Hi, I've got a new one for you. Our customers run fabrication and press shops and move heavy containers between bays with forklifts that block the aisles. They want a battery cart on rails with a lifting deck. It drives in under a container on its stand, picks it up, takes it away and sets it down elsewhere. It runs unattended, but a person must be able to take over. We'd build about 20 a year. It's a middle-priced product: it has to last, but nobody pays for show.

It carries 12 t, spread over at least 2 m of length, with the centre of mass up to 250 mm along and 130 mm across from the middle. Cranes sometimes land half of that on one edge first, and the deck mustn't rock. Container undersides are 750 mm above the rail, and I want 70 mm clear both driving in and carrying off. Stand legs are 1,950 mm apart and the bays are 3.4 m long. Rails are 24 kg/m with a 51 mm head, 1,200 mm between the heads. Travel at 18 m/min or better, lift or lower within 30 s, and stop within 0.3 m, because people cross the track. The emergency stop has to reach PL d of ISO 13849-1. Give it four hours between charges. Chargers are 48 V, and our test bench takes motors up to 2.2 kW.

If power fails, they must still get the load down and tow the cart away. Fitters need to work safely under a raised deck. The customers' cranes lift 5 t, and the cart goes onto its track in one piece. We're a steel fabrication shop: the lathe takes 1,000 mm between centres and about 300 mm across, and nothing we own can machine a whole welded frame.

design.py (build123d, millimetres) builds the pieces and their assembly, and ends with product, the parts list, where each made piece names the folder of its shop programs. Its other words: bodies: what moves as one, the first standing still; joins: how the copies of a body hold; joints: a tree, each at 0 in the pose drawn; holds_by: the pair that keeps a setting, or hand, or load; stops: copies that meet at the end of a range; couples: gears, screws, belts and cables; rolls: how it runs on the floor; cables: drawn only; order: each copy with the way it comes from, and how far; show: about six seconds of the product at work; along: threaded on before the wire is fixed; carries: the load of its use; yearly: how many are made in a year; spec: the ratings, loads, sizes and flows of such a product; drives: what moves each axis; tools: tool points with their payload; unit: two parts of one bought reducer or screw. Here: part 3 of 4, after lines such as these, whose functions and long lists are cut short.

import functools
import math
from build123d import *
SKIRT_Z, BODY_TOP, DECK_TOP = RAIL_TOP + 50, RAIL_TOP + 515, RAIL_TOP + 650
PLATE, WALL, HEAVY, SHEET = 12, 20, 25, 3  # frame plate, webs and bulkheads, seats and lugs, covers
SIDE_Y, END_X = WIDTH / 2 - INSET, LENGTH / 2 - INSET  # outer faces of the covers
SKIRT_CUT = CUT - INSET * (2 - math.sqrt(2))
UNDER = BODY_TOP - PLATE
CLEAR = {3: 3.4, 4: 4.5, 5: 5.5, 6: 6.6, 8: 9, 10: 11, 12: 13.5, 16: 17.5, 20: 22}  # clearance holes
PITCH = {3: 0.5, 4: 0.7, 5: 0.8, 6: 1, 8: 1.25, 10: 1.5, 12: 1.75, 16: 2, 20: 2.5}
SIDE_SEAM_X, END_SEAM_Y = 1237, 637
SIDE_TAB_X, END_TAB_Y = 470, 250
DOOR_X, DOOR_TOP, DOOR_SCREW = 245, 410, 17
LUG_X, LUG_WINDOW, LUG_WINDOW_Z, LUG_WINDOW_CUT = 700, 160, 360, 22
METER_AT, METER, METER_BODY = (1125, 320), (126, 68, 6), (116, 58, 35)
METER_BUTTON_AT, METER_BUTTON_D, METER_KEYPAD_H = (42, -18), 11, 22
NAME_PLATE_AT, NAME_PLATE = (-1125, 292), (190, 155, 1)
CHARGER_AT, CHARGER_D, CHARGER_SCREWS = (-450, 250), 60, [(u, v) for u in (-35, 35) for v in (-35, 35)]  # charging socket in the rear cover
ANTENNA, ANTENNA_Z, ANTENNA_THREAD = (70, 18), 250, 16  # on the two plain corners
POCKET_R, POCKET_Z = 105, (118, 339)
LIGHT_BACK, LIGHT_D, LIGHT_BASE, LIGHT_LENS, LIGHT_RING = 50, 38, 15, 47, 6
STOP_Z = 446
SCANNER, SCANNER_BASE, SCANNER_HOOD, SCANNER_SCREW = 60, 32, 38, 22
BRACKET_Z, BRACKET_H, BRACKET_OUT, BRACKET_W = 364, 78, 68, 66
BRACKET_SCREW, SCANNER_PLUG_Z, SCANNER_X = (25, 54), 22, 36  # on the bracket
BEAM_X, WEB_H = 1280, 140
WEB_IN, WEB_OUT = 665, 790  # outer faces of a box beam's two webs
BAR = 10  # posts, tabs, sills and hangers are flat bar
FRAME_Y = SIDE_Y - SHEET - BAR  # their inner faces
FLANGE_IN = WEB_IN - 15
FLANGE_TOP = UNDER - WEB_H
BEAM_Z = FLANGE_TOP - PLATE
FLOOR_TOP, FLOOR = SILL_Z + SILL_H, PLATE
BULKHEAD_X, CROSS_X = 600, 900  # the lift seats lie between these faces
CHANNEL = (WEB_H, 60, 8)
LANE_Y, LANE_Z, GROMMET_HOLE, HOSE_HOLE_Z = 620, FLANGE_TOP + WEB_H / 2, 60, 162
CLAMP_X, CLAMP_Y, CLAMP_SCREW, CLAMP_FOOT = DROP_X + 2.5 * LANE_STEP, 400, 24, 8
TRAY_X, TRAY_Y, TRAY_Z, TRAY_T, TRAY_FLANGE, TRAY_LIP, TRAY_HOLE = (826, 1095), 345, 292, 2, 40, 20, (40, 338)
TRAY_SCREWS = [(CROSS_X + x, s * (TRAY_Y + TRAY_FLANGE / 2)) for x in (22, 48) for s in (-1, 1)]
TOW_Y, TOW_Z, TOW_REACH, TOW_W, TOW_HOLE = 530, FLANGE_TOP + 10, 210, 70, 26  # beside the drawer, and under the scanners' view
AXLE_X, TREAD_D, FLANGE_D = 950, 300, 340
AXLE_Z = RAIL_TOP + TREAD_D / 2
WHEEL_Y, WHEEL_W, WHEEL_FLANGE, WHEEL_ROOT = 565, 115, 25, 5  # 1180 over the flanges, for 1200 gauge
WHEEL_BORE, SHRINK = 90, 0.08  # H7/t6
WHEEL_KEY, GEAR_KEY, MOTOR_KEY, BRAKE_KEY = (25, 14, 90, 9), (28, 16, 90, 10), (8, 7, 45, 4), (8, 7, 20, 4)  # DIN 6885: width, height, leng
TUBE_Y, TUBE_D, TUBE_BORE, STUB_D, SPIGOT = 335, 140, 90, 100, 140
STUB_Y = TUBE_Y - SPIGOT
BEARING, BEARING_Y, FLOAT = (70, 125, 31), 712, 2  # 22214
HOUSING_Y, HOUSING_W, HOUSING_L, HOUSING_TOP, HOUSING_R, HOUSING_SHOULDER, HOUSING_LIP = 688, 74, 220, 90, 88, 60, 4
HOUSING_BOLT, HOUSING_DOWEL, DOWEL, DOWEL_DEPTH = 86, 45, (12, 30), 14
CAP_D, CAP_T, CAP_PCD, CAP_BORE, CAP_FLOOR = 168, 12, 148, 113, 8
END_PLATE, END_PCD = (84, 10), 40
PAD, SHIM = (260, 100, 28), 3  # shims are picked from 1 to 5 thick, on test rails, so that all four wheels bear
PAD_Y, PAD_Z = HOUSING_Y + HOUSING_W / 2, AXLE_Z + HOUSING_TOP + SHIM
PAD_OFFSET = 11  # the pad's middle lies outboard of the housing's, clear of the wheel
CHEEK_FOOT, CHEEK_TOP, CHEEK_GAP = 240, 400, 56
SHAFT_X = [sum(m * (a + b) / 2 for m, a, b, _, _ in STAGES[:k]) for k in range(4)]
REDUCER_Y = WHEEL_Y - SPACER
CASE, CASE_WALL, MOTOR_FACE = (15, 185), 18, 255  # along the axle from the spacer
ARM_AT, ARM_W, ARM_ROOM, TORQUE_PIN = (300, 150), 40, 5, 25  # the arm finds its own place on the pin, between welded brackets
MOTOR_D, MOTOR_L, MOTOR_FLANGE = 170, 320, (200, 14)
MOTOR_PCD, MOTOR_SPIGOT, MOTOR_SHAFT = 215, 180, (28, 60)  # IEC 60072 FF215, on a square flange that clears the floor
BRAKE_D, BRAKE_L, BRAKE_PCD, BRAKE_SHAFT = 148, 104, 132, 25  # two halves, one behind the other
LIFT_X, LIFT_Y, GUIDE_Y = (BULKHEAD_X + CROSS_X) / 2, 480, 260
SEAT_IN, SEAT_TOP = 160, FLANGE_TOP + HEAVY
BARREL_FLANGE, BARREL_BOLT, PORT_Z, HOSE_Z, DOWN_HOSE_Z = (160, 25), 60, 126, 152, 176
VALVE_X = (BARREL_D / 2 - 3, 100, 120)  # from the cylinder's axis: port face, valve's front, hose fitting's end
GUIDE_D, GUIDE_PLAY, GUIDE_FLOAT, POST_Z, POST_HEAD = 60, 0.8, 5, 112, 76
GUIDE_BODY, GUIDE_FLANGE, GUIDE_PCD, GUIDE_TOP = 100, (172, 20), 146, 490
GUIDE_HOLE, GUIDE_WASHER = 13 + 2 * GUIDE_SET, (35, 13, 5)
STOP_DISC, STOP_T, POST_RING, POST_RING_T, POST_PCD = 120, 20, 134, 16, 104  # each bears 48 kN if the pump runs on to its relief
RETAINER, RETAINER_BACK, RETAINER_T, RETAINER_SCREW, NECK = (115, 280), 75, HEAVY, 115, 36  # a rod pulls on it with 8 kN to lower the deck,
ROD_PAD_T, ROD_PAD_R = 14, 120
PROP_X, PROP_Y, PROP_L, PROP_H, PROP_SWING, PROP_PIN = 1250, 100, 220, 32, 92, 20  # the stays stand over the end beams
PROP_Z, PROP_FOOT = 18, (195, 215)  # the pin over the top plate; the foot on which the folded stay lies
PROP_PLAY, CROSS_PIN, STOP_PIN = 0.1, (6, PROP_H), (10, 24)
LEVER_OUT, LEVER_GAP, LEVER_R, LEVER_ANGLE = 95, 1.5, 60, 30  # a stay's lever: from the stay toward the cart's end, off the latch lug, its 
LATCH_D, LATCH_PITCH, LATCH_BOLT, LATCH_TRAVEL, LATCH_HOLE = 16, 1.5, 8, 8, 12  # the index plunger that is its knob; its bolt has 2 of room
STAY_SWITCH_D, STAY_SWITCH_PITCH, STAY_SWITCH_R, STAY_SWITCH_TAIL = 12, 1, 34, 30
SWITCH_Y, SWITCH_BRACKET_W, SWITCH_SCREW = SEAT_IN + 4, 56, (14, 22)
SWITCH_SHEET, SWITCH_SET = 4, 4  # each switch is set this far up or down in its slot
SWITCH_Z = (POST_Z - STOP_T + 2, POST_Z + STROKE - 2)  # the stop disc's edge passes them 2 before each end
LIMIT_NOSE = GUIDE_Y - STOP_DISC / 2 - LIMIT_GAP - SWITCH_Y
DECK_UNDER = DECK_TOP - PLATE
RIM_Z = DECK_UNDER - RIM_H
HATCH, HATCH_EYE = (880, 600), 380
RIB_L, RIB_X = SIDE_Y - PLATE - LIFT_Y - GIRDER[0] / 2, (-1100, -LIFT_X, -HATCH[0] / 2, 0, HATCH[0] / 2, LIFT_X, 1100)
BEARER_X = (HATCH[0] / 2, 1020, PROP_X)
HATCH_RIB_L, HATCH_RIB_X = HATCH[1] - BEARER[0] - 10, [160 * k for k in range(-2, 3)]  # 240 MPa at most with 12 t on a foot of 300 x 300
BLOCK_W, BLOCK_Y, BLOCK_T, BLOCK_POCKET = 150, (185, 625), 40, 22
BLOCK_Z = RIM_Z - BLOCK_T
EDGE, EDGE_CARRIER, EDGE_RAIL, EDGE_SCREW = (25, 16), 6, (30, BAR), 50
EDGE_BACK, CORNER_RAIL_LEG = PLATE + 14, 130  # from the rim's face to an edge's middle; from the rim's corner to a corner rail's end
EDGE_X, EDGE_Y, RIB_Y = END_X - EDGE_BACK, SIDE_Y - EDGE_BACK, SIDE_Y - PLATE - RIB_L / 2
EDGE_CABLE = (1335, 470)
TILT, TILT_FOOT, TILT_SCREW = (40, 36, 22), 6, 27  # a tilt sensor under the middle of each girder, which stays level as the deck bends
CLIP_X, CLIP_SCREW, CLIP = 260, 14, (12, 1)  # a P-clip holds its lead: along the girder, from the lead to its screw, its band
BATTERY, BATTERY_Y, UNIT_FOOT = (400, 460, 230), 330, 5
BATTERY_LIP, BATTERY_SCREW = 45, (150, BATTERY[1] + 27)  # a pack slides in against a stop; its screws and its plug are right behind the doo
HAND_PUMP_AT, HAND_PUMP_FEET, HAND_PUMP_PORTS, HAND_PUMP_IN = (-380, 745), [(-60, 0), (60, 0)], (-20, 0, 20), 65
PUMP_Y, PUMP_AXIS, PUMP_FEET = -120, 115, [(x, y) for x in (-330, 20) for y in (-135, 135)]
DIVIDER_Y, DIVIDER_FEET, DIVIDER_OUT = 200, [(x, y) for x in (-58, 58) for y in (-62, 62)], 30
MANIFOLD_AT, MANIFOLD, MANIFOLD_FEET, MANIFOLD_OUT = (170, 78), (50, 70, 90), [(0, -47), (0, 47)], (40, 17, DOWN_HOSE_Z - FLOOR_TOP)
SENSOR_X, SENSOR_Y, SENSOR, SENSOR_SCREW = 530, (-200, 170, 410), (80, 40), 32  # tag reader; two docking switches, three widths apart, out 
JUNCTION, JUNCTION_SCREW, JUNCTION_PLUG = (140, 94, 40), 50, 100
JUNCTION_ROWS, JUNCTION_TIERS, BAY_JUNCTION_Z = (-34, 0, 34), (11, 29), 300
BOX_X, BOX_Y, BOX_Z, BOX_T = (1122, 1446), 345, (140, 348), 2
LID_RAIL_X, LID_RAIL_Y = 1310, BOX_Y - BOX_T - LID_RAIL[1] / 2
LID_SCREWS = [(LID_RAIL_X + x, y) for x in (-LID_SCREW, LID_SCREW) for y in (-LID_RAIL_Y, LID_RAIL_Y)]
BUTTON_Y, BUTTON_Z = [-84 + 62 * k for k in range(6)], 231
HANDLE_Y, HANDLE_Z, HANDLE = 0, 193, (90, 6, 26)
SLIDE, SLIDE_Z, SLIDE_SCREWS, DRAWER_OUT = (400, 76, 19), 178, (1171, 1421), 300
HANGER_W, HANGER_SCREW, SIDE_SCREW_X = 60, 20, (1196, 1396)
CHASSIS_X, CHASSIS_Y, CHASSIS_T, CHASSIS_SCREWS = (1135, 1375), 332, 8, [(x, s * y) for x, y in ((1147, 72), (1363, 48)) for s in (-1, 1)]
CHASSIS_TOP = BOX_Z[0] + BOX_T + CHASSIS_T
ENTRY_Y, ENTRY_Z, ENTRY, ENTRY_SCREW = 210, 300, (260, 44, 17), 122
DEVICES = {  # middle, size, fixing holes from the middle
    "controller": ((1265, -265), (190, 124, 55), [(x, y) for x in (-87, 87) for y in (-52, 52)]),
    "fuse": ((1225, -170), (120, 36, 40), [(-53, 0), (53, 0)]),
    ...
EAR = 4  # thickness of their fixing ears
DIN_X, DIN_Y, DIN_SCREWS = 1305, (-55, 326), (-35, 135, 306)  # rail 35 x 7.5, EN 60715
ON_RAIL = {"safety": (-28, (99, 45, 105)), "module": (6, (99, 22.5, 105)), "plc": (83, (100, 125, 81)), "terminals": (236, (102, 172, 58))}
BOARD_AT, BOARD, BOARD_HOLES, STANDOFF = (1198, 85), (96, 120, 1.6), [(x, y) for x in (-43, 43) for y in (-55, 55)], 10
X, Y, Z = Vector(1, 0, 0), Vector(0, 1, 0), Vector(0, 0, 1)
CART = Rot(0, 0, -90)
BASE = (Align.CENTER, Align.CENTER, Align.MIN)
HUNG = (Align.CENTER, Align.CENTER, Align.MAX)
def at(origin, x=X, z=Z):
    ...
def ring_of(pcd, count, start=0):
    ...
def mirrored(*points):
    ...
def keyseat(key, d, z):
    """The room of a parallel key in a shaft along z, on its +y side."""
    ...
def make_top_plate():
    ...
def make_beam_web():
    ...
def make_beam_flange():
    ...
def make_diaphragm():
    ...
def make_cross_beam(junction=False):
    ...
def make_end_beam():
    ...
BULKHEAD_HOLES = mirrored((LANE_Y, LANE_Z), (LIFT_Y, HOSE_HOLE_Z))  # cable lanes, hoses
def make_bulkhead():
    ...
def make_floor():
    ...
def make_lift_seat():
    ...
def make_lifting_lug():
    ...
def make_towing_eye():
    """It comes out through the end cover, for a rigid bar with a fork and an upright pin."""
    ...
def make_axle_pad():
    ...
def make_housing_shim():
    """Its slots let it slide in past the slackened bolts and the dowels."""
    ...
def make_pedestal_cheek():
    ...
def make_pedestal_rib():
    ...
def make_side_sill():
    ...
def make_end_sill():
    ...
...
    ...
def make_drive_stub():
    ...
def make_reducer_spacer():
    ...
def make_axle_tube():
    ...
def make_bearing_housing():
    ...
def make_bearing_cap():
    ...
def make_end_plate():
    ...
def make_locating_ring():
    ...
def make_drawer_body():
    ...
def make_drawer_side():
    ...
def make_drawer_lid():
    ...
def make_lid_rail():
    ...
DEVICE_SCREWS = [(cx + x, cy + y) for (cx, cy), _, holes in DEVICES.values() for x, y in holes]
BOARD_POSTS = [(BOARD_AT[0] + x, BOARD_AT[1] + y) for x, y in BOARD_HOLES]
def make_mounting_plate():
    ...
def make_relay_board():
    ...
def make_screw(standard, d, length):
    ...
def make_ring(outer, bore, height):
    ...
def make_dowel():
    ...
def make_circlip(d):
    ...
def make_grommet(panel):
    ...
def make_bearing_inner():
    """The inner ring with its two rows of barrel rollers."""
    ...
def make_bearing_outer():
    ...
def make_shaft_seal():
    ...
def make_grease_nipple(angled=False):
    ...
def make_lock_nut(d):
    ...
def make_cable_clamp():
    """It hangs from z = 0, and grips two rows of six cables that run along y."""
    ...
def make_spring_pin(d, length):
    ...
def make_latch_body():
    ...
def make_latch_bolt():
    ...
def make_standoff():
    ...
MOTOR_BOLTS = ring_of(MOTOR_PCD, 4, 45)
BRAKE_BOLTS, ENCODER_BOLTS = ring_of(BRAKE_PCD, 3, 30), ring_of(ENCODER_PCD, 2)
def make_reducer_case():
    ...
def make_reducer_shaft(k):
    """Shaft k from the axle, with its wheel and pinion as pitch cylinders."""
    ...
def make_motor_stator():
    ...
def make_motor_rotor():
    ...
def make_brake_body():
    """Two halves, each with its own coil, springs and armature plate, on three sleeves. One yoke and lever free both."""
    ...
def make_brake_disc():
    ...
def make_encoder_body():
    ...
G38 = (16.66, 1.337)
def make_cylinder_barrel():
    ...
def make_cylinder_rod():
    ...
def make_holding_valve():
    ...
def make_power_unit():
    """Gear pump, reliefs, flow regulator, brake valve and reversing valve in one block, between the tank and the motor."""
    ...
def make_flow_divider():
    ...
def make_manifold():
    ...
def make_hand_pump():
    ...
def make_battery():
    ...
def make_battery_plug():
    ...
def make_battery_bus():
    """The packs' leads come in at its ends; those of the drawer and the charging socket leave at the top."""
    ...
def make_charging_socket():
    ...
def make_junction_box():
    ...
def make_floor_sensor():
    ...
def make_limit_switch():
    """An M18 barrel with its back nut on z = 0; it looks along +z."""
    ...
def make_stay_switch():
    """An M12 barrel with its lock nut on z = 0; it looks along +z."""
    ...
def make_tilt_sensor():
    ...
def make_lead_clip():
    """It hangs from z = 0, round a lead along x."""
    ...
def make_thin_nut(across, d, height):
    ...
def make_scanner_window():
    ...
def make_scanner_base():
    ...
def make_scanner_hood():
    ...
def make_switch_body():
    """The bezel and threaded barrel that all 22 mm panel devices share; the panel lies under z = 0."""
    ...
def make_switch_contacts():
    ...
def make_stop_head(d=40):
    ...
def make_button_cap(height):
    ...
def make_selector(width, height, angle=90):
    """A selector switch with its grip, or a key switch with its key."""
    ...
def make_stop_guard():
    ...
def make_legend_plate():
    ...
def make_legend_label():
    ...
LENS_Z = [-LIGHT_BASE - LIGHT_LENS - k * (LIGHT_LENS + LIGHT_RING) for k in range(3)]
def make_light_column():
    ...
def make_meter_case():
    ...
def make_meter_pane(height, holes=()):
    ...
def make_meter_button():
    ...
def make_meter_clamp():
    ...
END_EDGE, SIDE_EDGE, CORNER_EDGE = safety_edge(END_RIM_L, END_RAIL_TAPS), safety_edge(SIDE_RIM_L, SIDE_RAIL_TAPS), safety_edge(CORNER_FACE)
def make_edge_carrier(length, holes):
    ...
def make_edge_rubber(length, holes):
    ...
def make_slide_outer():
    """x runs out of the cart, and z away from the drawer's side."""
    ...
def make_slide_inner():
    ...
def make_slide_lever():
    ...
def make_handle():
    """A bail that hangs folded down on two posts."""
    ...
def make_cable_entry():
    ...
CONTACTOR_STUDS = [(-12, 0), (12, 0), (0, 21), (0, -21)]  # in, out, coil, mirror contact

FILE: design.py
STUDS = {
    "controller": [(-60, y) for y in (-45, -15, 15, 45)] + [(60, 45), (60, -30), (60, -5), (60, 20)],  # motor twice, minus twice, plus, speed, enables, precharge
    "fuse": [(-30, 0), (30, 0), (-10, 0), (10, 0)],  # in, out, 10 A branch, 5 A branch
    "main": CONTACTOR_STUDS, "travel": CONTACTOR_STUDS, "pump": CONTACTOR_STUDS, "pump fuse": [(-10, 0), (10, 0)],
    "converter": [(-28, -15), (-28, 15), (28, -15), (28, 15), (0, 15)],  # 48 V plus and minus, 24 V plus and 0 V, on-off
    "receiver": [(0, -52), (0, -27), (0, 20), (0, 45)],  # two antennas, stop relays, commands
}
STUD_H = 15


def make_device(name):
    """A unit on two ears, with its terminals on top."""
    _, (length, width, height), holes = DEVICES[name]
    with BuildPart() as device:
        with BuildSketch():
            RectangleRounded(length, width, 3)
            with Locations(*holes):
                Circle(CLEAR[4] / 2, mode=Mode.SUBTRACT)
        extrude(amount=EAR)
        with BuildSketch():
            RectangleRounded(length - 28, width - 2, 5)
        extrude(amount=height)
        with Locations(*STUDS[name]):
            Cylinder(8, height + STUD_H, align=BASE)
    return device.part


def make_din_rail():
    half = [(13.5, 0), (13.5, 6.5), (17.5, 6.5), (17.5, 7.5), (12.5, 7.5), (12.5, 1)]
    with BuildPart() as rail:
        with BuildSketch(Plane.XZ.offset(-DIN_Y[0])):
            Polygon(*half, *[(-u, v) for u, v in half[::-1]], align=None)
        extrude(amount=DIN_Y[0] - DIN_Y[1])
        with Locations(*[(0, y) for y in DIN_SCREWS]):
            Hole(CLEAR[4] / 2)
    return rail.part


def make_rail_unit(name):
    """A housing whose foot clips over the rail's lips, with a shoulder for each row of terminals."""
    across, along, height = ON_RAIL[name][1]
    half = [(0, 7.5), (17.5, 7.5), (17.5, 6.5), (15.5, 6.5), (15.5, 3), (across / 2, 3), (across / 2, 0.75 * height), (0.3 * across, 0.75 * height), (0.3 * across, height), (0, height)]
    with BuildPart() as unit:
        with BuildSketch(Plane.XZ):
            Polygon(*half[1:-1], *[(-u, v) for u, v in half[-2:0:-1]], align=None)
        extrude(amount=along / 2, both=True)
    return unit.part


def make_antenna():
    r, high = ANTENNA[0] / 2, ANTENNA[1]
    with BuildPart() as antenna:
        Cylinder(r, high, align=BASE)
        fillet(antenna.edges().group_by(Axis.Z)[-1], high - 4)
        Cylinder(ANTENNA_THREAD / 2, 14, align=HUNG)
    return antenna.part


# ================================================================ places
CORNERS = [(1, -1), (1, 1), (-1, 1), (-1, -1)]  # the idle axle has the first two, the drive axle the others
HALF_TURN = Rot(0, 0, 180)
NEAR, FRONT = at((0, SHEET - SIDE_Y, 0), X, -Y), at((END_X - SHEET, 0, 0), Y, X)  # behind the side and end covers: across, height, outward
UPRIGHT = at((0, 0, 0), X, -Y)


def both(*places):
    """The places, then the same at the other end or side of the cart."""
    return [*places, *[HALF_TURN * p for p in places]]


def on(place, points, z=0):
    return [place * Pos(u, v, z) for u, v in points]


def flipped(places):
    return [p * Rot(180, 0, 0) for p in places]


def hub(corner, y):
    """On an axle at that corner: z points outboard, y up."""
    sx, sy = corner
    return at((sx * AXLE_X, sy * y, AXLE_Z), -X * sy, Y * sy)


def hubs(y):
    return [hub(c, y) for c in CORNERS]


def stations(y, z):
    """At the four lift stations: x points to the nearer end of the cart."""
    return [at((sx * LIFT_X, sy * y, z), X * sx) for sx, sy in CORNERS]


def outboard(x, y, z):
    """At the four corners: y points to the nearer side of the cart."""
    return [at((sx * x, sy * y, z), X * sy) for sx, sy in CORNERS]


def each(places, points, z=0):
    return [q for p in places for q in on(p, points, z)]


CUT_FACES = [at((sx * (END_X - SKIRT_CUT / 2), sy * (SIDE_Y - SKIRT_CUT / 2), 0), (-sy, sx, 0)) for sx, sy in CORNERS]  # y points inward
LAMP_FACES, PLAIN_FACES = CUT_FACES[::2], CUT_FACES[1::2]
STOPS = [face * at((0, 0, STOP_Z), X, -Y) for face in CUT_FACES]
LIGHTS = [face * Pos(0, SHEET + LIGHT_BACK, POCKET_Z[1]) for face in LAMP_FACES]
BRACKETS = both(at((END_X, 0, BRACKET_Z), X, -Y))
SCANNERS = both(Pos(END_X + SCANNER_X, 0, BRACKET_Z + SHEET))
METER_PLACE = NEAR * Pos(*METER_AT, SHEET)
CHARGER = HALF_TURN * FRONT * Pos(*CHARGER_AT, SHEET)
REDUCER = at((-AXLE_X, -REDUCER_Y, AXLE_Z), -X, Y)
MOTOR = REDUCER * Pos(SHAFT_X[3], 0, MOTOR_FACE)
BRAKE, ENCODER = MOTOR * Pos(0, 0, MOTOR_L), MOTOR * Pos(0, 0, MOTOR_L + BRAKE_L)
BRAKE_HALVES = [BRAKE, BRAKE * Pos(0, 0, BRAKE_L / 2)]
ARM = REDUCER * at((*ARM_AT, sum(CASE) / 2), X, -Z)
PROPS = both(at((PROP_X, -PROP_Y, BODY_TOP + PROP_Z), Y, X))
LEVERS = [p * Rot(0, 0, LEVER_ANGLE) * Pos(0, 0, LEVER_OUT) for p in PROPS]
LATCHES = [p * Pos(LEVER_R, 0, HEAVY) for p in LEVERS]
LATCH_LUGS = [p * Pos(0, 0, LEVER_OUT - LEVER_GAP - PLATE) for p in PROPS]
STAY_SWITCHES, CROSS_PINS = [p * Pos(*STAY_SWITCH_AT) for p in LATCH_LUGS], [p * hole for p in PROPS for hole in CROSS_HOLES]
SIDE_RIMS, END_RIMS = both(Pos(0, -SIDE_Y, RIM_Z)), both(at((END_X, 0, RIM_Z), Y))
EDGES, SIDE_EDGES = both(Pos(EDGE_X, 0, RIM_Z)), both(at((0, EDGE_Y, RIM_Z), Y))
CORNER_EDGES = [face * at((0, EDGE_BACK, RIM_Z), -Y) for face in CUT_FACES]
GIRDERS = [Pos(0, y, RIM_Z) for y in (-LIFT_Y, LIFT_Y)]
ANTENNAS = [face * at((0, 0, ANTENNA_Z), X, -Y) for face in PLAIN_FACES]
GUIDES, BUSHES = stations(GUIDE_Y, SEAT_TOP), flipped(stations(GUIDE_Y, GUIDE_TOP))
GUIDE_BOLTS = each(stations(GUIDE_Y, FLANGE_TOP - GUIDE_WASHER[2]), ring_of(GUIDE_PCD, 4, 45))
PACKS, BUS = both(at((0, -BATTERY_Y, FLOOR_TOP), -X)), at((WALL - BULKHEAD_X, 0, BAY_JUNCTION_Z), Y, X)
CLAMPS = [Pos(CLAMP_X, y, UNDER) for y in (-CLAMP_Y, CLAMP_Y)]
PUMP, DIVIDER, RETURN, HAND_PUMP = Pos(0, PUMP_Y, FLOOR_TOP), Pos(0, DIVIDER_Y, FLOOR_TOP), Pos(*MANIFOLD_AT, FLOOR_TOP), Pos(*HAND_PUMP_AT, FLOOR_TOP)
SENSORS = [at((SENSOR_X, y, FLOOR_TOP - FLOOR), X, -Z) for y in SENSOR_Y]
JUNCTIONS = [*both(at((BEAM_X, 0, STOP_Z), Y, X)), at((BULKHEAD_X - WALL, 0, BAY_JUNCTION_Z), -Y, -X)]
LIMITS = [at((LIFT_X, SWITCH_Y, z), X, Y) for z in SWITCH_Z]
PANEL = [at((BOX_X[1], y, BUTTON_Z), Y, X) for y in BUTTON_Y]
HANDLE_PLACE = at((BOX_X[1], HANDLE_Y, HANDLE_Z), Y, X)
SLIDES = [at((BOX_X[1], s * BOX_Y, SLIDE_Z), X, Y * s) for s in (-1, 1)]
ENTRIES = [at((BOX_X[0], s * ENTRY_Y, ENTRY_Z), -Y * s, -X) for s in (-1, 1)]
HANGERS = [at((x, s * (BOX_Y + SLIDE[2] + BAR), 0), -X * s, Y * s) for s in (-1, 1) for x in SLIDE_SCREWS]
CHASSIS = Pos(0, 0, CHASSIS_TOP)
CAP_Y, BEARING_END = HOUSING_Y + HOUSING_W, BEARING_Y + BEARING[2]
GRID4 = [(x, y) for x in (-BARREL_BOLT, BARREL_BOLT) for y in (-BARREL_BOLT, BARREL_BOLT)]

# Every screw without a lock nut goes in with medium-strength threadlocker.
SCREWS = {  # standard, thread, length, places
    "Side screw": ("ISO7380", 8, 12, each(both(NEAR), SIDE_SCREWS, SHEET)),
    "Door screw": ("ISO7380", 8, 12, each(both(NEAR), DOOR_SCREWS, SHEET)),
    "End screw": ("ISO7380", 8, 12, each(both(FRONT), END_SCREWS, SHEET)),
    "Corner screw": ("ISO7380", 8, 12, [face * on_wing(*s) for face, screws in zip(CUT_FACES, (LAMP_CORNER_SCREWS, PLAIN_CORNER_SCREWS) * 2) for s in screws]),
    "Bracket screw": ("ISO7380", 5, 14, each(both(FRONT), mirrored((BRACKET_SCREW[0], BRACKET_Z + BRACKET_SCREW[1])), 2 * SHEET)),
    "Socket screw": ("ISO7380", 5, 14, on(CHARGER, CHARGER_SCREWS, 4)),
    "Scanner screw": ("ISO7380", 4, 10, flipped(each(SCANNERS, [(0, -SCANNER_SCREW), (0, SCANNER_SCREW)], -SHEET))),
    "Housing bolt": ("ISO4017", 20, 180, flipped(each(outboard(AXLE_X, PAD_Y, AXLE_Z - HOUSING_SHOULDER - 3), mirrored((HOUSING_BOLT, 0))))),
    "Cap screw": ("ISO4017", 8, 25, each(hubs(CAP_Y + CAP_T), ring_of(CAP_PCD, 4, 45))),
    "End plate screw": ("ISO4017", 10, 25, each(hubs(BEARING_END + END_PLATE[1]), ring_of(END_PCD, 3, 90))),
    "Motor screw": ("ISO4762", 12, 30, on(MOTOR, MOTOR_BOLTS, MOTOR_FLANGE[1])),
    "Brake screw": ("ISO4762", 6, 120, on(ENCODER, BRAKE_BOLTS)),
    "Encoder screw": ("ISO4762", 4, 10, on(ENCODER, ENCODER_BOLTS, 3)),
    "Cylinder screw": ("ISO4762", 16, 50, each(stations(LIFT_Y, SEAT_TOP + BARREL_FLANGE[1]), GRID4)),
    "Guide screw": ("ISO4762", 12, 50, flipped(GUIDE_BOLTS)),
    "Post ring screw": ("ISO4762", 12, 35, flipped(each(stations(GUIDE_Y, BLOCK_Z - POST_RING_T), ring_of(POST_PCD, 4, 45)))),
    "Retainer screw": ("ISO4762", 16, 45, flipped(each(stations(LIFT_Y, BLOCK_Z - RETAINER_T), [(0, -RETAINER_SCREW), (0, RETAINER_SCREW)]))),
    "Stop disc screw": ("ISO4017", 16, 45, flipped(stations(GUIDE_Y, POST_Z - STOP_T))),
    "Edge screw": ("ISO4762", 5, 14, flipped([*each(EDGES, END_EDGE[1], -EDGE_CARRIER), *each(SIDE_EDGES, SIDE_EDGE[1], -EDGE_CARRIER), *each(CORNER_EDGES, CORNER_EDGE[1], -EDGE_CARRIER)])),
    "Tilt screw": ("ISO4762", 5, 14, flipped(each(GIRDERS, GIRDER_TAPS[:2], -TILT_FOOT))),
    "Clip screw": ("ISO4762", 5, 10, flipped(each(GIRDERS, GIRDER_TAPS[2:], -2 * CLIP[1]))),
    "Clamp screw": ("ISO4762", 6, 16, flipped(each(CLAMPS, [(0, -CLAMP_SCREW), (0, CLAMP_SCREW)], -CLAMP_FOOT))),
    "Tray screw": ("ISO4762", 6, 10, flipped(on(Pos(0, 0, FLANGE_TOP - TRAY_T), TRAY_SCREWS))),

    "Floor screw": ("ISO4017", 8, 16, [*on(PUMP, PUMP_FEET, UNIT_FOOT), *on(DIVIDER, DIVIDER_FEET, UNIT_FOOT), *on(RETURN, MANIFOLD_FEET, UNIT_FOOT), *on(HAND_PUMP, HAND_PUMP_FEET, UNIT_FOOT),
                                       *each(PACKS, mirrored(BATTERY_SCREW), UNIT_FOOT)]),
    "Switch bracket screw": ("ISO4017", 8, 20, flipped(on(Pos(LIFT_X, SWITCH_Y + SWITCH_SCREW[1], FLANGE_TOP - SWITCH_SHEET), mirrored((SWITCH_SCREW[0], 0))))),
    "Sensor screw": ("ISO4762", 5, 40, each(SENSORS, mirrored((SENSOR_SCREW, 0)), SENSOR[1] - 7)),
    "Junction screw": ("ISO4762", 5, 20, each([*JUNCTIONS, BUS], mirrored((JUNCTION_SCREW, 0)), 12)),
    "Hanger screw": ("ISO4762", 6, 16, each(HANGERS, [(0, SLIDE_Z - HANGER_SCREW), (0, SLIDE_Z + HANGER_SCREW)])),
    "Slide screw": ("ISO7380", 6, 10, flipped(each(SLIDES, [(x - BOX_X[1], 0) for x in SIDE_SCREW_X], -BOX_T))),
    "Mounting plate screw": ("ISO7380", 6, 10, flipped(on(Pos(0, 0, BOX_Z[0]), CHASSIS_SCREWS))),
    "Device screw": ("ISO4762", 4, 10, on(CHASSIS, DEVICE_SCREWS, EAR)),
    "Rail screw": ("ISO4762", 4, 8, on(CHASSIS, [(DIN_X, y) for y in DIN_SCREWS], 1)),
    "Board screw": ("ISO4762", 3, 6, on(CHASSIS, BOARD_POSTS, STANDOFF + BOARD[2])),
    "Handle screw": ("ISO4762", 4, 8, flipped(on(HANDLE_PLACE, mirrored((HANDLE[0] / 2, 0)), -BOX_T))),
    "Entry screw": ("ISO4762", 4, 25, each(ENTRIES, mirrored((ENTRY_SCREW, 0)), ENTRY[2])),
    "Lid screw": ("ISO7380", 4, 8, on(Pos(0, 0, BOX_Z[1]), LID_SCREWS, BOX_T)),
}
NUTS = {"Bracket nut": ("Bracket screw", 2 * SHEET), "Socket nut": ("Socket screw", 4 + SHEET), "Entry nut": ("Entry screw", ENTRY[2] + BOX_T)}  # behind thin sheet: screw, grip


def put(piece, places):
    return [CART * place * piece for place in places]


def screws(name):
    return put(make_screw(*SCREWS[name][:3]), SCREWS[name][3])


def lifted(places, z):
    return [place * Pos(0, 0, z) for place in places]


def nuts(name):
    screw, grip = NUTS[name]
    return put(make_lock_nut(SCREWS[screw][1]), flipped(lifted(SCREWS[screw][3], -grip)))


def device(name):
    return CHASSIS * Pos(*DEVICES[name][0]) * make_device(name)


def rail_unit(name):
    return CHASSIS * Pos(DIN_X, ON_RAIL[name][0]) * make_rail_unit(name)


if __name__ == "__main__":
    switch_body, switch_contacts, lens = make_switch_body(), make_switch_contacts(), make_ring(LIGHT_D, LIGHT_D - 6, LIGHT_LENS)
    assembly = Compound(children=[
        CART * Pos(0, 0, UNDER) * make_top_plate(),  # Top plate-1
        *put(make_beam_web(), both(*[at((0, -y, LANE_Z), X, -Y) for y in (WEB_IN, WEB_OUT - WALL)])),  # Beam web
        *put(make_diaphragm(), both(*[at((s * x, -(WEB_IN + WEB_OUT) / 2, LANE_Z), Y, X) for x in (DOOR_X, LUG_X, AXLE_X, BEAM_X - 20) for s in (-1, 1)])),  # Diaphragm
        *put(make_beam_flange(), both(Pos(0, -(FLANGE_IN + FRAME_Y) / 2, BEAM_Z))),  # Beam flange
        *put(make_cross_beam(), both(at((CROSS_X, 0, LANE_Z), Y, X))),  # Cross beam
        *put(make_end_beam(), both(at((BEAM_X, 0, LANE_Z), -Y, -X))),  # End beam
        *put(make_bulkhead(), both(at((BULKHEAD_X - WALL, 0, 0), Y, X))),  # Bulkhead
        *put(make_lift_seat(), outboard(LIFT_X, 0, FLANGE_TOP)),  # Lift seat
        *put(make_lifting_lug(), [p * at((0, 0, 0), Y, X) for p in outboard(LUG_X, WEB_OUT, 0)]),  # Lifting lug
        *put(make_towing_eye(), both(Pos(BEAM_X, -TOW_Y, TOW_Z))),  # Towing eye
        *put(make_pedestal_cheek(), [p * at((0, s * (CHEEK_GAP + PLATE) / 2, 0), X, -Y) for p in outboard(AXLE_X, PAD_Y + PAD_OFFSET, PAD_Z + PAD[2]) for s in (-1, 1)]),  # Pedestal cheek
        *put(make_pedestal_rib(), [p * at((0, 0, 0), Y, X) for p in outboard(AXLE_X, PAD_Y + PAD_OFFSET, PAD_Z + PAD[2])]),  # Pedestal rib
        *put(make_axle_pad(), outboard(AXLE_X, PAD_Y, PAD_Z)),  # Axle pad
        CART * Pos(0, 0, FLOOR_TOP - FLOOR) * make_floor(),  # Floor plate-1
        *put(make_battery_guide(), both(*[at((s * (BATTERY[0] / 2 + 1), -BATTERY_Y - BATTERY[1] / 2, FLOOR_TOP), -Y * s) for s in (-1, 1)], Pos(0, -BATTERY_Y, FLOOR_TOP))),  # Battery guide
        *put(make_seam_post(), both(*on(NEAR, mirrored((SIDE_SEAM_X, 0))), *on(FRONT, mirrored((END_SEAM_Y, 0))))),  # Seam post
        *put(make_door_post(), both(*on(NEAR, mirrored((DOOR_X, 0))))),  # Door post
        *put(make_cover_tab(), both(*on(NEAR, mirrored((SIDE_TAB_X, 0))), *on(FRONT, mirrored((END_TAB_Y, 0))))),  # Cover tab
        *put(make_side_sill(), both(NEAR)),  # Side sill
        *put(make_end_sill(), both(FRONT)),  # End sill
        *put(make_drawer_hanger(), HANGERS),  # Drawer hanger
        *put(make_torque_bracket(), [ARM * Rot(180, 0, 0) * Pos(0, 0, s * (TORQUE_FORK - PLATE) / 2) for s in (-1, 1)]),  # Torque bracket
        *put(make_rest_pad(), outboard(AXLE_X, LIFT_Y, BODY_TOP)),  # Rest pad
        *put(make_prop_lug(), [p * Pos(0, 0, s * (PROP_GRIP - PLATE) / 2) for p in PROPS for s in (-1, 1)]),  # Prop lug
        *put(make_latch_lug(), LATCH_LUGS),  # Latch lug
        *put(make_prop(), PROPS),  # Maintenance stay
        *put(make_prop_pin(), PROPS),  # Stay pin
        *put(make_stay_lever(), LEVERS),  # Stay lever
        *put(make_spring_pin(*CROSS_PIN), CROSS_PINS),  # Cross pin
        *put(make_spring_pin(*STOP_PIN), each(LATCH_LUGS, [STOP_PIN_AT], STOP_PIN[1] / 2)),  # Stay stop
        *put(make_latch_body(), LATCHES),  # Latch body
        *put(make_latch_bolt(), LATCHES),  # Latch bolt
        *put(make_stay_switch(), STAY_SWITCHES),  # Stay switch
        CART * NEAR * make_meter_skirt(),  # Meter skirt-1
        CART * HALF_TURN * NEAR * make_side_skirt(),  # Side skirt-1
        *put(make_battery_door(), both(NEAR)),  # Battery door
        CART * FRONT * make_front_cover(),  # Front cover-1
        CART * HALF_TURN * FRONT * make_rear_cover(),  # Rear cover-1
        *put(make_lamp_corner(), LAMP_FACES),  # Lamp corner
        *put(make_plain_corner(), PLAIN_FACES),  # Plain corner
        *put(make_pocket_back(), [f * Pos(0, SHEET, POCKET_Z[0]) for f in LAMP_FACES]),  # Pocket back
        *put(make_pocket_floor(), [f * Pos(0, SHEET, POCKET_Z[0] - SHEET) for f in LAMP_FACES]),  # Pocket floor
        *put(make_pocket_roof(), [f * Pos(0, SHEET, POCKET_Z[1]) for f in LAMP_FACES]),  # Pocket roof
        CART * NEAR * Pos(*NAME_PLATE_AT, SHEET) * make_name_plate(),  # Name plate-1
        *screws("Side screw"),  # Side screw
        *screws("Door screw"),  # Door screw
        *screws("End screw"),  # End screw
        *screws("Corner screw"),  # Corner screw
        *put(make_scanner_bracket(), BRACKETS),  # Scanner bracket
        *put(make_scanner_base(), SCANNERS),  # Scanner base
        *put(make_scanner_hood(), lifted(SCANNERS, SCANNER_BASE)),  # Scanner hood
        *put(make_scanner_window(), SCANNERS),  # Scanner window
        *screws("Bracket screw"),  # Bracket screw
        *nuts("Bracket nut"),  # Bracket nut
        *screws("Scanner screw"),  # Scanner screw
        CART * CHARGER * make_charging_socket(),  # Charging socket-1
        *screws("Socket screw"),  # Socket screw
        *nuts("Socket nut"),  # Socket nut
        *put(make_antenna(), ANTENNAS),  # Antenna
        *put(make_thin_nut(24, ANTENNA_THREAD, 8), flipped(lifted(ANTENNAS, -SHEET))),  # Antenna nut
        *put(make_stop_guard(), STOPS),  # Stop guard
        *put(switch_body, lifted(STOPS, 2)),  # Corner stop body
        *put(make_stop_head(), lifted(STOPS, 2)),  # Corner stop head
        *put(switch_contacts, lifted(STOPS, -SHEET)),  # Corner stop contacts
        *put(make_light_column(), LIGHTS),  # Stack light column
        *put(lens, lifted(LIGHTS, LENS_Z[0])),  # Green lens
        *put(lens, lifted(LIGHTS, LENS_Z[1])),  # Amber lens
        *put(lens, lifted(LIGHTS, LENS_Z[2])),  # Red lens
        *put(make_thin_nut(34, 22, 6), lifted(LIGHTS, SHEET)),  # Stack light nut
        CART * METER_PLACE * make_meter_case(),  # Meter case-1
        CART * METER_PLACE * Pos(0, 11, METER[2] - 3) * make_meter_pane(36),  # Meter display-1
        CART * METER_PLACE * Pos(0, METER_BUTTON_AT[1], METER[2] - 3) * make_meter_pane(METER_KEYPAD_H, METER_BUTTON_AT[:1]),  # Meter keypad-1
        CART * METER_PLACE * Pos(*METER_BUTTON_AT, METER[2] - 3) * make_meter_button(),  # Meter button-1
        CART * METER_PLACE * Pos(0, 0, -SHEET) * make_meter_clamp(),  # Meter clamp-1
        CART * Pos(0, 0, DECK_UNDER) * make_deck_plate(),  # Deck plate-1
        *put(make_carrying_strip(), [Pos(0, y, DECK_TOP) for y in (-LIFT_Y, LIFT_Y)]),  # Carrying strip
        CART * Pos(0, 0, DECK_UNDER) * make_hatch(),  # Hatch-1
        *put(make_hatch_rib(), [Pos(x, 0, RIM_Z) for x in HATCH_RIB_X]),  # Hatch rib
        *put(make_side_rim(), SIDE_RIMS),  # Side rim
        *put(make_end_rim(), END_RIMS),  # End rim
        *put(make_corner_rim(), lifted(CUT_FACES, RIM_Z)),  # Corner rim
        *put(make_girder(), GIRDERS),  # Girder
        *put(make_cross_girder(), both(at((LIFT_X, 0, RIM_Z), Y))),  # Cross girder
        *put(make_bearer(), both(*[at((x, 0, RIM_Z), Y) for x in BEARER_X], Pos(0, -HATCH[1] / 2, RIM_Z))),  # Bearer
        *put(make_deck_rib(), both(*[at((x, -RIB_Y, RIM_Z), Y, X) for x in RIB_X])),  # Deck rib
        *put(make_side_edge_rail(), SIDE_RIMS),  # Side edge rail
        *put(make_end_edge_rail(), END_RIMS),  # End edge rail
        *put(make_corner_edge_rail(), lifted(CUT_FACES, RIM_Z)),  # Corner edge rail
        *put(make_lift_block(), outboard(LIFT_X, 0, BLOCK_Z)),  # Lift block
        *put(make_edge_carrier(*END_EDGE), EDGES),  # End edge carrier
        *put(make_edge_rubber(*END_EDGE), EDGES),  # End edge rubber
        *put(make_edge_carrier(*SIDE_EDGE), SIDE_EDGES),  # Side edge carrier
        *put(make_edge_rubber(*SIDE_EDGE), SIDE_EDGES),  # Side edge rubber
        *put(make_edge_carrier(*CORNER_EDGE), CORNER_EDGES),  # Corner edge carrier
        *put(make_edge_rubber(*CORNER_EDGE), CORNER_EDGES),  # Corner edge rubber
        *screws("Edge screw"),  # Edge screw
        *put(make_tilt_sensor(), GIRDERS),  # Tilt sensor
        *screws("Tilt screw"),  # Tilt screw
        *put(make_lead_clip(), each(GIRDERS, [(CLIP_X, 0)])),  # Lead clip
        *screws("Clip screw"),  # Clip screw
        *put(make_guide_post(), stations(GUIDE_Y, POST_Z)),  # Guide post
        *put(make_post_ring(), stations(GUIDE_Y, BLOCK_Z - POST_RING_T)),  # Post ring
        *screws("Post ring screw"),  # Post ring screw
        *put(make_stop_disc(), stations(GUIDE_Y, POST_Z - STOP_T)),  # Stop disc
        *screws("Stop disc screw"),  # Stop disc screw
        *put(make_guide_housing(), GUIDES),  # Guide housing
        *put(make_guide_bush(), BUSHES[:2]),  # Guide bush
        *put(make_oval_bush(), BUSHES[2:]),  # Oval bush
        *put(make_ring(*GUIDE_WASHER), GUIDE_BOLTS),  # Guide washer
        *screws("Guide screw"),  # Guide screw
        *put(make_grease_nipple(angled=True), [p * GUIDE_NIPPLE for p in GUIDES]),  # Guide nipple
        *put(make_cylinder_barrel(), stations(LIFT_Y, 0)),  # Cylinder barrel
        *put(make_cylinder_rod(), stations(LIFT_Y, 0)),  # Cylinder rod
        *screws("Cylinder screw"),  # Cylinder screw
        *put(make_holding_valve(), stations(LIFT_Y, 0)),  # Holding valve
        *put(make_rod_pad(), stations(LIFT_Y, BLOCK_Z + BLOCK_POCKET - ROD_PAD_T)),  # Rod pad
        *put(make_rod_retainer(), stations(LIFT_Y, BLOCK_Z - RETAINER_T)),  # Rod retainer
        *screws("Retainer screw"),  # Retainer screw
        CART * PUMP * make_power_unit(),  # Power unit-1
        CART * DIVIDER * make_flow_divider(),  # Flow divider-1
        CART * RETURN * make_manifold(),  # Lowering manifold-1
        CART * HAND_PUMP * make_hand_pump(),  # Hand pump-1
        CART * at((LIFT_X, SWITCH_Y, 0), Y, X) * make_switch_bracket(),  # Switch bracket-1
        *screws("Switch bracket screw"),  # Switch bracket screw
        *put(make_limit_switch(), LIMITS),  # Limit switch
        *put(make_thin_nut(24, 18, 4), lifted(LIMITS, SWITCH_SHEET)),  # Limit switch nut
        *put(make_axle_tube(), both(at((AXLE_X, 0, AXLE_Z), X, Y))),  # Axle tube
        *put(make_axle_stub(), hubs(STUB_Y)[:3]),  # Axle stub
        CART * hubs(STUB_Y)[3] * make_drive_stub(),  # Drive stub-1
        *put(keyseat(WHEEL_KEY, WHEEL_BORE, 0), hubs(STUB_Y + WHEEL_KEY_Z)),  # Wheel key
        CART * hubs(STUB_Y + GEAR_KEY_Z)[3] * keyseat(GEAR_KEY, STUB_D, 0),  # Gear key-1
        CART * hubs(REDUCER_Y)[3] * make_reducer_spacer(),  # Reducer spacer-1
        *put(make_wheel(), [p * Rot(0, 0, 90) for p in hubs(WHEEL_Y)]),  # Wheel
        *put(make_bearing_housing(), hubs(HOUSING_Y)),  # Bearing housing
        *put(make_shaft_seal(), hubs(HOUSING_Y + HOUSING_LIP)),  # Shaft seal
        *put(make_bearing_inner(), hubs(BEARING_Y)),  # Bearing inner ring
        *put(make_bearing_outer(), hubs(BEARING_Y)),  # Bearing outer ring
        *put(make_locating_ring(), [hub(c, y) for c in CORNERS[::3] for y in (BEARING_Y - FLOAT, BEARING_END)]),  # Locating ring
        *put(make_end_plate(), hubs(BEARING_END)),  # End plate
        *screws("End plate screw"),  # End plate screw
        *put(make_bearing_cap(), hubs(CAP_Y)),  # Bearing cap
        *screws("Cap screw"),  # Cap screw
        *put(make_grease_nipple(), hubs(CAP_Y + CAP_T)),  # Grease nipple
        *put(make_dowel(), each(outboard(AXLE_X, PAD_Y, PAD_Z - SHIM - DOWEL_DEPTH), mirrored((HOUSING_DOWEL, 0)))),  # Housing dowel
        *put(make_housing_shim(), outboard(AXLE_X, PAD_Y, PAD_Z - SHIM)),  # Housing shim
        *put(make_ring(37, 21, 3), each(outboard(AXLE_X, PAD_Y, AXLE_Z - HOUSING_SHOULDER - 3), mirrored((HOUSING_BOLT, 0)))),  # Housing washer
        *screws("Housing bolt"),  # Housing bolt
        CART * REDUCER * make_reducer_case(),  # Reducer case-1
        CART * REDUCER * make_reducer_shaft(0),  # Reducer output-1
        CART * REDUCER * Pos(SHAFT_X[1], 0) * make_reducer_shaft(1),  # Reducer slow shaft-1
        CART * REDUCER * Pos(SHAFT_X[2], 0) * make_reducer_shaft(2),  # Reducer fast shaft-1
        CART * REDUCER * Pos(SHAFT_X[3], 0) * make_reducer_shaft(3),  # Reducer input-1
        CART * ARM * Pos(0, 0, -TORQUE_FORK / 2) * make_torque_pin(),  # Torque pin-1
        *put(make_ring(*TORQUE_SHIM), [ARM * Pos(0, 0, TORQUE_FORK / 2 + k * TORQUE_SHIM[2]) for k in range(TORQUE_SHIMS)]),  # Torque shim
        CART * ARM * Pos(0, 0, TORQUE_GRIP - TORQUE_FORK / 2 + 0.15) * make_circlip(TORQUE_PIN),  # Torque circlip-1
        CART * MOTOR * make_motor_stator(),  # Motor stator-1
        CART * MOTOR * make_motor_rotor(),  # Motor rotor-1
        CART * MOTOR * Pos(0, 0, -MOTOR_SHAFT[1] / 2) * keyseat(MOTOR_KEY, MOTOR_SHAFT[0], 0),  # Motor key-1
        *screws("Motor screw"),  # Motor screw
        *put(keyseat(BRAKE_KEY, BRAKE_SHAFT, 0), lifted(BRAKE_HALVES, 13)),  # Brake key
        CART * BRAKE * make_brake_body(),  # Brake body-1
        *put(make_brake_disc(), BRAKE_HALVES),  # Brake disc
        *screws("Brake screw"),  # Brake screw
        CART * ENCODER * make_encoder_body(),  # Encoder body-1
        CART * ENCODER * make_ring(20, 10, 27.8),  # Encoder hub-1
        *screws("Encoder screw"),  # Encoder screw
        *put(make_battery(), PACKS),  # Battery
        *put(make_battery_plug(), PACKS),  # Battery plug
        CART * BUS * make_battery_bus(),  # Battery bus-1
        *screws("Floor screw"),  # Floor screw
        CART * SENSORS[0] * make_floor_sensor(),  # Tag reader-1
        *put(make_floor_sensor(), SENSORS[1:]),  # Docking switch
        *screws("Sensor screw"),  # Sensor screw
        *put(make_junction_box(), JUNCTIONS),  # Junction box
        *screws("Junction screw"),  # Junction screw
        *put(make_grommet(WALL), both(*[at((BULKHEAD_X, u, v), Y, -X) for u, v in BULKHEAD_HOLES])),  # Bulkhead grommet
        *put(make_grommet(PLATE), outboard(*EDGE_CABLE, UNDER)),  # Plate grommet
        *put(make_grommet(CHANNEL[2]), both(*[at((CROSS_X, y, LANE_Z), Y, X) for y in (-LANE_Y, LANE_Y)])),  # Beam grommet
        *put(make_cable_clamp(), CLAMPS),  # Cable clamp
        *screws("Clamp screw"),  # Clamp screw
        CART * make_loop_tray(),  # Loop tray-1
        CART * at((TRAY_X[0], *TRAY_HOLE), Y, X) * make_grommet(TRAY_T),  # Tray grommet-1
        *screws("Tray screw"),  # Tray screw
        *put(make_slide_outer(), SLIDES),  # Slide outer
        *put(make_slide_inner(), SLIDES),  # Slide inner
        CART * SLIDES[1] * at((0, -12, 10.5), Y, X) * make_slide_lever(),  # Slide lever-1
        *screws("Hanger screw"),  # Hanger screw
        CART * UPRIGHT * make_drawer_body(),  # Drawer body-1
        *put(make_drawer_side(), [Pos(0, s * (BOX_Y - BOX_T / 2), 0) * UPRIGHT for s in (-1, 1)]),  # Drawer side
        *put(make_lid_rail(), [Pos(LID_RAIL_X, y, BOX_Z[1]) for y in (-LID_RAIL_Y, LID_RAIL_Y)]),  # Lid rail
        CART * UPRIGHT * make_drawer_lid(),  # Drawer lid-1
        *screws("Lid screw"),  # Lid screw
        *screws("Slide screw"),  # Slide screw
        CART * HANDLE_PLACE * make_handle(),  # Drawer handle-1
        *screws("Handle screw"),  # Handle screw
        *put(make_legend_plate(), PANEL),  # Legend plate
        *put(make_legend_label(), PANEL),  # Legend label
        CART * PANEL[0] * Pos(0, 0, 2) * switch_body,  # Reset body-1
        CART * PANEL[0] * Pos(0, 0, 2) * make_button_cap(15),  # Reset button-1
        CART * PANEL[0] * Pos(0, 0, -BOX_T) * switch_contacts,  # Reset contacts-1
        CART * PANEL[1] * Pos(0, 0, 2) * switch_body,  # Pendant socket-1
        CART * PANEL[1] * Pos(0, 0, 2) * make_button_cap(17),  # Pendant socket cap-1
        CART * PANEL[1] * Pos(0, 0, -BOX_T) * switch_contacts,  # Pendant terminals-1
        CART * PANEL[2] * Pos(0, 0, 2) * make_selector(4, 36, 0),  # Key switch-1
        CART * PANEL[2] * Pos(0, 0, -BOX_T) * switch_contacts,  # Key switch contacts-1
        CART * PANEL[3] * Pos(0, 0, 2) * switch_body,  # Panel stop body-1
        CART * PANEL[3] * Pos(0, 0, 2) * make_stop_head(30),  # Panel stop head-1
        CART * PANEL[3] * Pos(0, 0, -BOX_T) * switch_contacts,  # Panel stop contacts-1
        *put(make_selector(7, 26), lifted(PANEL[4:], 2)),  # Selector switch
        *put(switch_contacts, lifted(PANEL[4:], -BOX_T)),  # Selector contacts
        *put(make_cable_entry(), ENTRIES),  # Cable entry
        *screws("Entry screw"),  # Entry screw
        *nuts("Entry nut"),  # Entry nut
        CART * Pos(0, 0, BOX_Z[0] + BOX_T) * make_mounting_plate(),  # Mounting plate-1
        *screws("Mounting plate screw"),  # Mounting plate screw
        CART * device("controller"),  # Travel controller-1
        CART * device("fuse"),  # Main fuse-1
        CART * device("main"),  # Main contactor-1
        CART * device("travel"),  # Travel contactor-1
        CART * device("pump"),  # Pump contactor-1
        CART * device("pump fuse"),  # Pump fuse-1
        CART * device("converter"),  # Converter-1
        CART * device("receiver"),  # Radio receiver-1
        *screws("Device screw"),  # Device screw
        CART * CHASSIS * Pos(DIN_X, 0) * make_din_rail(),  # DIN rail-1
        *screws("Rail screw"),  # Rail screw
        CART * rail_unit("plc"),  # PLC-1
        CART * rail_unit("safety"),  # Safety relay-1
        CART * rail_unit("module"),  # Safety input module-1
        CART * rail_unit("terminals"),  # Terminal row-1
        *put(make_standoff(), on(CHASSIS, BOARD_POSTS)),  # Standoff
        CART * CHASSIS * Pos(*BOARD_AT, STANDOFF) * make_relay_board(),  # Relay board-1
        *screws("Board screw"),  # Board screw
    ])


# ================================================================ what the pieces are
S235, S355, DC01 = "mild steel S235", "structural steel S355", "steel DC01"
YELLOW, GREY, BLACK, ZINC = "#ffdc00 paint", "#ccd0d8 paint", "black paint", "zinc steel"


def made(material, finish, *names):
    return {name: {"folder": name.lower().replace(" ", "_"), "material": material, "finish": finish} for name in names}


def unit(bought, *parts):
    """The parts of one bought unit: name, material, finish, grams and any threads."""
    return {name: {"bought": bought, "material": material, "finish": finish, "grams": grams, **({"threads": list(threads)} if threads else {})} for name, material, finish, grams, *threads in parts}


def thread(d, start, end, male=False, pitch=None):
    return {"male": male, "d": d, "pitch": pitch or PITCH[d], "from": list(start), "to": list(end)}


def taps(d, points, z0, z1):
    return [thread(d, (x, y, z0), (x, y, z1)) for x, y in points]


def panel_device(bought, body, rear, *button):
    return unit(bought, (body, "PA6", "black plastic", 18, thread(22, (0, 0, 0), (0, 0, -14), True, 1.5)), (rear, "PA6", "grey plastic", 32, thread(22, (0, 0, 0), (0, 0, -13), pitch=1.5)),
                *[(name, "PA6", finish, 10) for name, finish in button])


PIECES = {
    **made(S355, YELLOW, "Top plate", "Beam web", "Diaphragm", "Beam flange", "Cross beam", "End beam", "Bulkhead", "Lift seat", "Lifting lug", "Towing eye", "Pedestal cheek", "Pedestal rib", "Axle pad", "Torque bracket", "Prop lug", "Latch lug",
           "Deck plate", "Hatch", "Hatch rib", "Girder", "Cross girder", "Bearer", "Lift block", "Carrying strip"),
    **made(S235, YELLOW, "Floor plate", "Battery guide", "Seam post", "Door post", "Cover tab", "Side sill", "End sill", "Drawer hanger", "Rest pad", "Side rim", "End rim", "Corner rim", "Deck rib",
           "Side edge rail", "End edge rail", "Corner edge rail", "Meter skirt", "Side skirt", "Battery door", "Front cover", "Rear cover", "Lamp corner", "Plain corner", "Pocket back", "Pocket floor", "Pocket roof", "Scanner bracket"),

    **made(S355, "red paint", "Maintenance stay", "Stay lever"),
    **made(S355, BLACK, "Axle tube", "Bearing housing", "Bearing cap", "Guide housing"),
    **made(S355, ZINC, "Post ring", "Stop disc", "Rod retainer", "End plate"),
    **made(S235, ZINC, "Switch bracket"),
    **made("galvanised steel DX51D", ZINC, "Loop tray"),
    **made(DC01, "blackened steel", "Locating ring", "Housing shim"),
    **made(S355, "blackened steel", "Reducer spacer"),
    **made("steel C45", ZINC, "Stay pin", "Torque pin"),
    **made("steel C45", "chrome", "Guide post"),
    **made("alloy steel 42CrMo4", "blackened steel", "Axle stub", "Drive stub", "Rod pad"),
    **made("alloy steel 42CrMo4", "#8c2a1e paint", "Wheel"),  # the casting grade
    **made("phosphor bronze", "bronze", "Guide bush", "Oval bush"),
    **made(DC01, GREY, "Drawer body", "Drawer side", "Drawer lid"),
    **made(S235, GREY, "Lid rail"),
    **made("aluminium 5052-H32", "aluminium", "Mounting plate"),
    **made("aluminium 5052-H32", "white paint", "Name plate"),
    **made("FR4", "green plastic", "Relay board"),
    **{name: {"bought": f"{standard} M{d}x{length}", "finish": ZINC} for name, (standard, d, length, _) in SCREWS.items()},
    **{name: {"bought": f"ISO10511 M{SCREWS[screw][1]}", "finish": ZINC} for name, (screw, _) in NUTS.items()},
    "Housing washer": {"bought": "ISO7089 M20"},
    "Housing dowel": {"bought": f"ISO2338 {DOWEL[0]}x{DOWEL[1]}"},
    "Antenna nut": {"bought": f"ISO4035 M{ANTENNA_THREAD}x1.5", "finish": ZINC},
    **unit("hardened clamping washer DIN 6340 for M12, {} x {} x {}".format(*GUIDE_WASHER), ("Guide washer", "steel", "blackened steel", 33)),
    **unit("slotted spring pin ISO 8752 {} x {}".format(*CROSS_PIN), ("Cross pin", "spring steel", "blackened steel", 4.3)),
    **unit("slotted spring pin ISO 8752 {} x {}".format(*STOP_PIN), ("Stay stop", "spring steel", "blackened steel", 9)),
    **unit("index plunger M16 x 1.5, hardened 8 mm bolt, 8 mm travel, spring-loaded, without rest position",
           ("Latch body", "steel", "blackened steel", 35, thread(LATCH_D, (0, 0, 0), (0, 0, -HEAVY - 1), True, LATCH_PITCH)), ("Latch bolt", "steel", "black plastic", 35)),
    **unit("shim ring {1} x {0} x {2}, steel, DIN 988".format(*TORQUE_SHIM), ("Torque shim", "steel", "steel", 3.7)),
    "Torque circlip": {"bought": "shaft circlip DIN 471 25 x 1.2, groove 23.9 x 1.3", "material": "spring steel", "finish": "blackened steel", "grams": 1.9, "flexible": True},
    **{name: {"bought": "round-ended shaft key DIN 6885, {} x {} x {}".format(*key), "material": "steel C45", "finish": "steel"} for name, key in (("Wheel key", WHEEL_KEY), ("Gear key", GEAR_KEY), ("Motor key", MOTOR_KEY), ("Brake key", BRAKE_KEY))},
    **unit("spherical roller bearing 22214, 70 x 125 x 31", ("Bearing inner ring", "bearing steel 100Cr6", "steel", 950), ("Bearing outer ring", "bearing steel 100Cr6", "steel", 600)),
    **unit("rotary shaft seal 80 x 110 x 10, type AS, nbr", ("Shaft seal", "rubber NBR", "black rubber", 70)),
    **unit("grease nipple M6, DIN 71412 A, straight", ("Grease nipple", "steel", ZINC, 3.1, thread(6, (0, 0, 0), (0, 0, -5.5), True))),
    **unit("grease nipple M6, DIN 71412 C, 90 degrees", ("Guide nipple", "steel", ZINC, 8.3, thread(6, (0, 0, 0), (0, 0, -5.5), True))),
    **unit("split cable clamp block with twelve rubber inserts for 4 to 10 mm", ("Cable clamp", "PA6", "black plastic", 220)),
    **unit("rubber grommet for a 60 mm hole, 50 mm bore, 20 mm panel", ("Bulkhead grommet", "rubber EPDM", "black rubber", 40)),
    **unit("rubber grommet for a 60 mm hole, 50 mm bore, 12 mm panel", ("Plate grommet", "rubber EPDM", "black rubber", 30)),
    **unit("rubber grommet for a 60 mm hole, 50 mm bore, 8 mm panel", ("Beam grommet", "rubber EPDM", "black rubber", 25)),
    **unit("rubber grommet for a 60 mm hole, 50 mm bore, 2 mm panel", ("Tray grommet", "rubber EPDM", "black rubber", 15)),
    **unit("brass board standoff M3 x 10, with a 6 mm stud", ("Standoff", "brass", "brass", 2.2, thread(3, (0, 0, 0), (0, 0, -6), True), thread(3, (0, 0, STANDOFF), (0, 0, STANDOFF - 6)))),
    **unit("axle-mounted three-stage helical reducer 70.3:1, 1800 N m, hollow shaft 100, bushed torque arm, input flange IEC FF215",
           ("Reducer case", "cast iron", "#2f6496 paint", 42000, *taps(12, [(SHAFT_X[3] + x, y) for x, y in MOTOR_BOLTS], MOTOR_FACE, MOTOR_FACE - 18)),
           ("Reducer output", "steel", "steel", 11500), ("Reducer slow shaft", "steel", "steel", 3600), ("Reducer fast shaft", "steel", "steel", 1600), ("Reducer input", "steel", "steel", 950)),
    **unit("DC traction motor 48 V 2.2 kW, 1500 rpm, 14 N m, 56 A, flange IEC FF215, with a rear shaft",
           ("Motor stator", "steel", "#2f6496 paint", 30000, *taps(6, BRAKE_BOLTS, MOTOR_L, MOTOR_L - 18)), ("Motor rotor", "steel", "copper", 16000)),
    **unit("spring-applied double brake 2 x 11.5 N m, 24 V 2 x 20 W, bore 25, 148 x 104, with a latching hand release lever for both halves and its switch, tapped for an encoder", ("Brake body", "steel", ZINC, 8400, *taps(4, ENCODER_BOLTS, BRAKE_L, BRAKE_L - 10)), ("Brake disc", "steel", "blackened steel", 420)),
    **unit("incremental encoder 1024 lines, 24 V, hollow shaft 10 with clamp", ("Encoder body", "aluminium", "black paint", 250), ("Encoder hub", "steel", "steel", 50)),
    **unit("hydraulic cylinder 80/55 x 210, double-acting, head flange, G3/8 and G1/4, 160 bar",
           ("Cylinder barrel", "steel", "grey paint", 14500, thread(G38[0], (-VALVE_X[0], 0, PORT_Z), (14 - VALVE_X[0], 0, PORT_Z), pitch=G38[1])), ("Cylinder rod", "steel, hard chromed", "chrome", 8300)),
    **unit("double counterbalance valve on a G3/8 banjo bolt, cross-piloted 8:1, vented, leak-free seats, holds 160 bar under the piston and 100 bar on the rod side", ("Holding valve", "steel", ZINC, 1600, thread(G38[0], (-VALVE_X[0], 0, PORT_Z), (12 - VALVE_X[0], 0, PORT_Z), True, G38[1]))),
    **unit("hydraulic power unit 48 V 2.2 kW with thermal switch, 12 L/min, 15 L tank, 4/2 valve 24 V, flow regulator 6.4 L/min down, reliefs 100 bar up and 30 bar down, shuttle valves for a hand pump, "
           "and in the lifting port a brake valve with free flow up and a 0.3 mm bleed, which the lowering port pilots open at 22 bar", ("Power unit", "steel", BLACK, 45000)),
    **unit("double-acting hydraulic hand pump 25 cm3, with a 4/3 valve, reliefs 100 bar up and 30 bar down, and a telescopic lever", ("Hand pump", "steel", "red paint", 5200)),
    **unit("gear flow divider, four sections of 2.1 cm3, with end-of-stroke relief", ("Flow divider", "cast iron", "grey paint", 5500)),
    **unit("hydraulic manifold block, one G3/8 to four G1/4, 210 bar", ("Lowering manifold", "aluminium", "aluminium", 950)),
    **unit("lithium iron phosphate battery 51.2 V 100 Ah, with protection board, thermistors, 80 A breaker and a touch-proof socket", ("Battery", "steel", "dark grey paint", 56000)),
    **unit("keyed two-pole plug 80 V 120 A with data pins, held by its spring contacts", ("Battery plug", "PA6", "orange plastic", 180)),
    **unit("covered two-pole bus bar 80 V 250 A with eight studs", ("Battery bus", "PA6", "black plastic", 700)),
    **unit("two-pole charging socket 80 V 80 A with a pilot contact and a spring lid, for panel mounting", ("Charging socket", "PA6", "black plastic", 320)),
    **unit("junction box IP67 with twelve keyed M12 plugs and a keyed 26-pole M27 plug for its trunk, 24 V", ("Junction box", "PA6", "grey plastic", 750)),
    **unit("RFID tag reader 80 x 80 x 40, 24 V, M12 plug", ("Tag reader", "PBT", "blue plastic", 380)),
    **unit("inductive docking switch 80 x 80 x 40, 50 mm range, 24 V, M12 plug", ("Docking switch", "PBT", "orange plastic", 380)),
    **unit("inductive limit switch M18 x 1, flush, 10 mm range, 24 V, M12 plug", ("Limit switch", "brass", "chrome", 60, thread(18, (0, 0, 0), (0, 0, LIMIT_NOSE), True, 1)), ("Limit switch nut", "brass", "chrome", 8, thread(18, (0, 0, 0), (0, 0, 4), pitch=1))),
    **unit("inductive switch M12 x 1 with its lock nut, 4 mm range, two OSSD outputs, 24 V", ("Stay switch", "brass", "chrome", 30, thread(STAY_SWITCH_D, (0, 0, 0), (0, 0, PLATE), True, STAY_SWITCH_PITCH))),
    **unit("two-axis tilt sensor, 0.05 degrees, CANopen, 24 V, M12 plug", ("Tilt sensor", "aluminium", "aluminium", 110)),
    **unit("rubber-lined P-clip DIN 3016 for a 5 mm lead, band 12, M5", ("Lead clip", "steel", ZINC, 6)),
    **unit("laser scanner 270 degrees, 4 m, warning and stop fields, two OSSD outputs, 24 V 4 W", ("Scanner base", "aluminium", "#1e9be6 paint", 190, *taps(4, [(0, -SCANNER_SCREW), (0, SCANNER_SCREW)], 0, 9)), ("Scanner hood", "PC", "black plastic", 60), ("Scanner window", "PC", "#14203c plastic", 0.2)),
    **{name: piece for edge, (length, _) in (("End", END_EDGE), ("Side", SIDE_EDGE), ("Corner", CORNER_EDGE))
       for name, piece in unit(f"pressure-sensitive safety edge {EDGE[0]} x {EDGE[1]} x {length}, mitred, two channels, 24 V",
                               (f"{edge} edge carrier", "aluminium", "aluminium", round(0.35 * length)), (f"{edge} edge rubber", "rubber EPDM", "black rubber", round(0.2 * length))).items()},
    **unit("guard collar for a 22 mm stop button", ("Stop guard", "PA6", "#ffdc00 plastic", 25)),
    **unit("legend plate holder for a 22 mm device, with its self-adhesive label", ("Legend plate", "PA6", "black plastic", 2), ("Legend label", "ABS", "#d8dce4 plastic", 0.4)),
    **panel_device("latching mushroom emergency stop, 40 mm, for a 22 mm hole, two opening contacts", "Corner stop body", "Corner stop contacts", ("Corner stop head", "red plastic")),
    **panel_device("latching mushroom emergency stop, 30 mm, for a 22 mm hole, two opening contacts", "Panel stop body", "Panel stop contacts", ("Panel stop head", "red plastic")),
    **panel_device("raised push button for a 22 mm hole, one closing contact, lit 24 V", "Reset body", "Reset contacts", ("Reset button", "#12a08c plastic")),
    **panel_device("keyed pendant socket 22 mm, 12 poles, with a cap that bridges the two stop channels", "Pendant socket", "Pendant terminals", ("Pendant socket cap", "black plastic")),
    **panel_device("on-off key switch for a 22 mm hole, with its key", "Key switch", "Key switch contacts"),
    **panel_device("three-way selector for a 22 mm hole, sprung to the middle, two closing contacts", "Selector switch", "Selector contacts"),
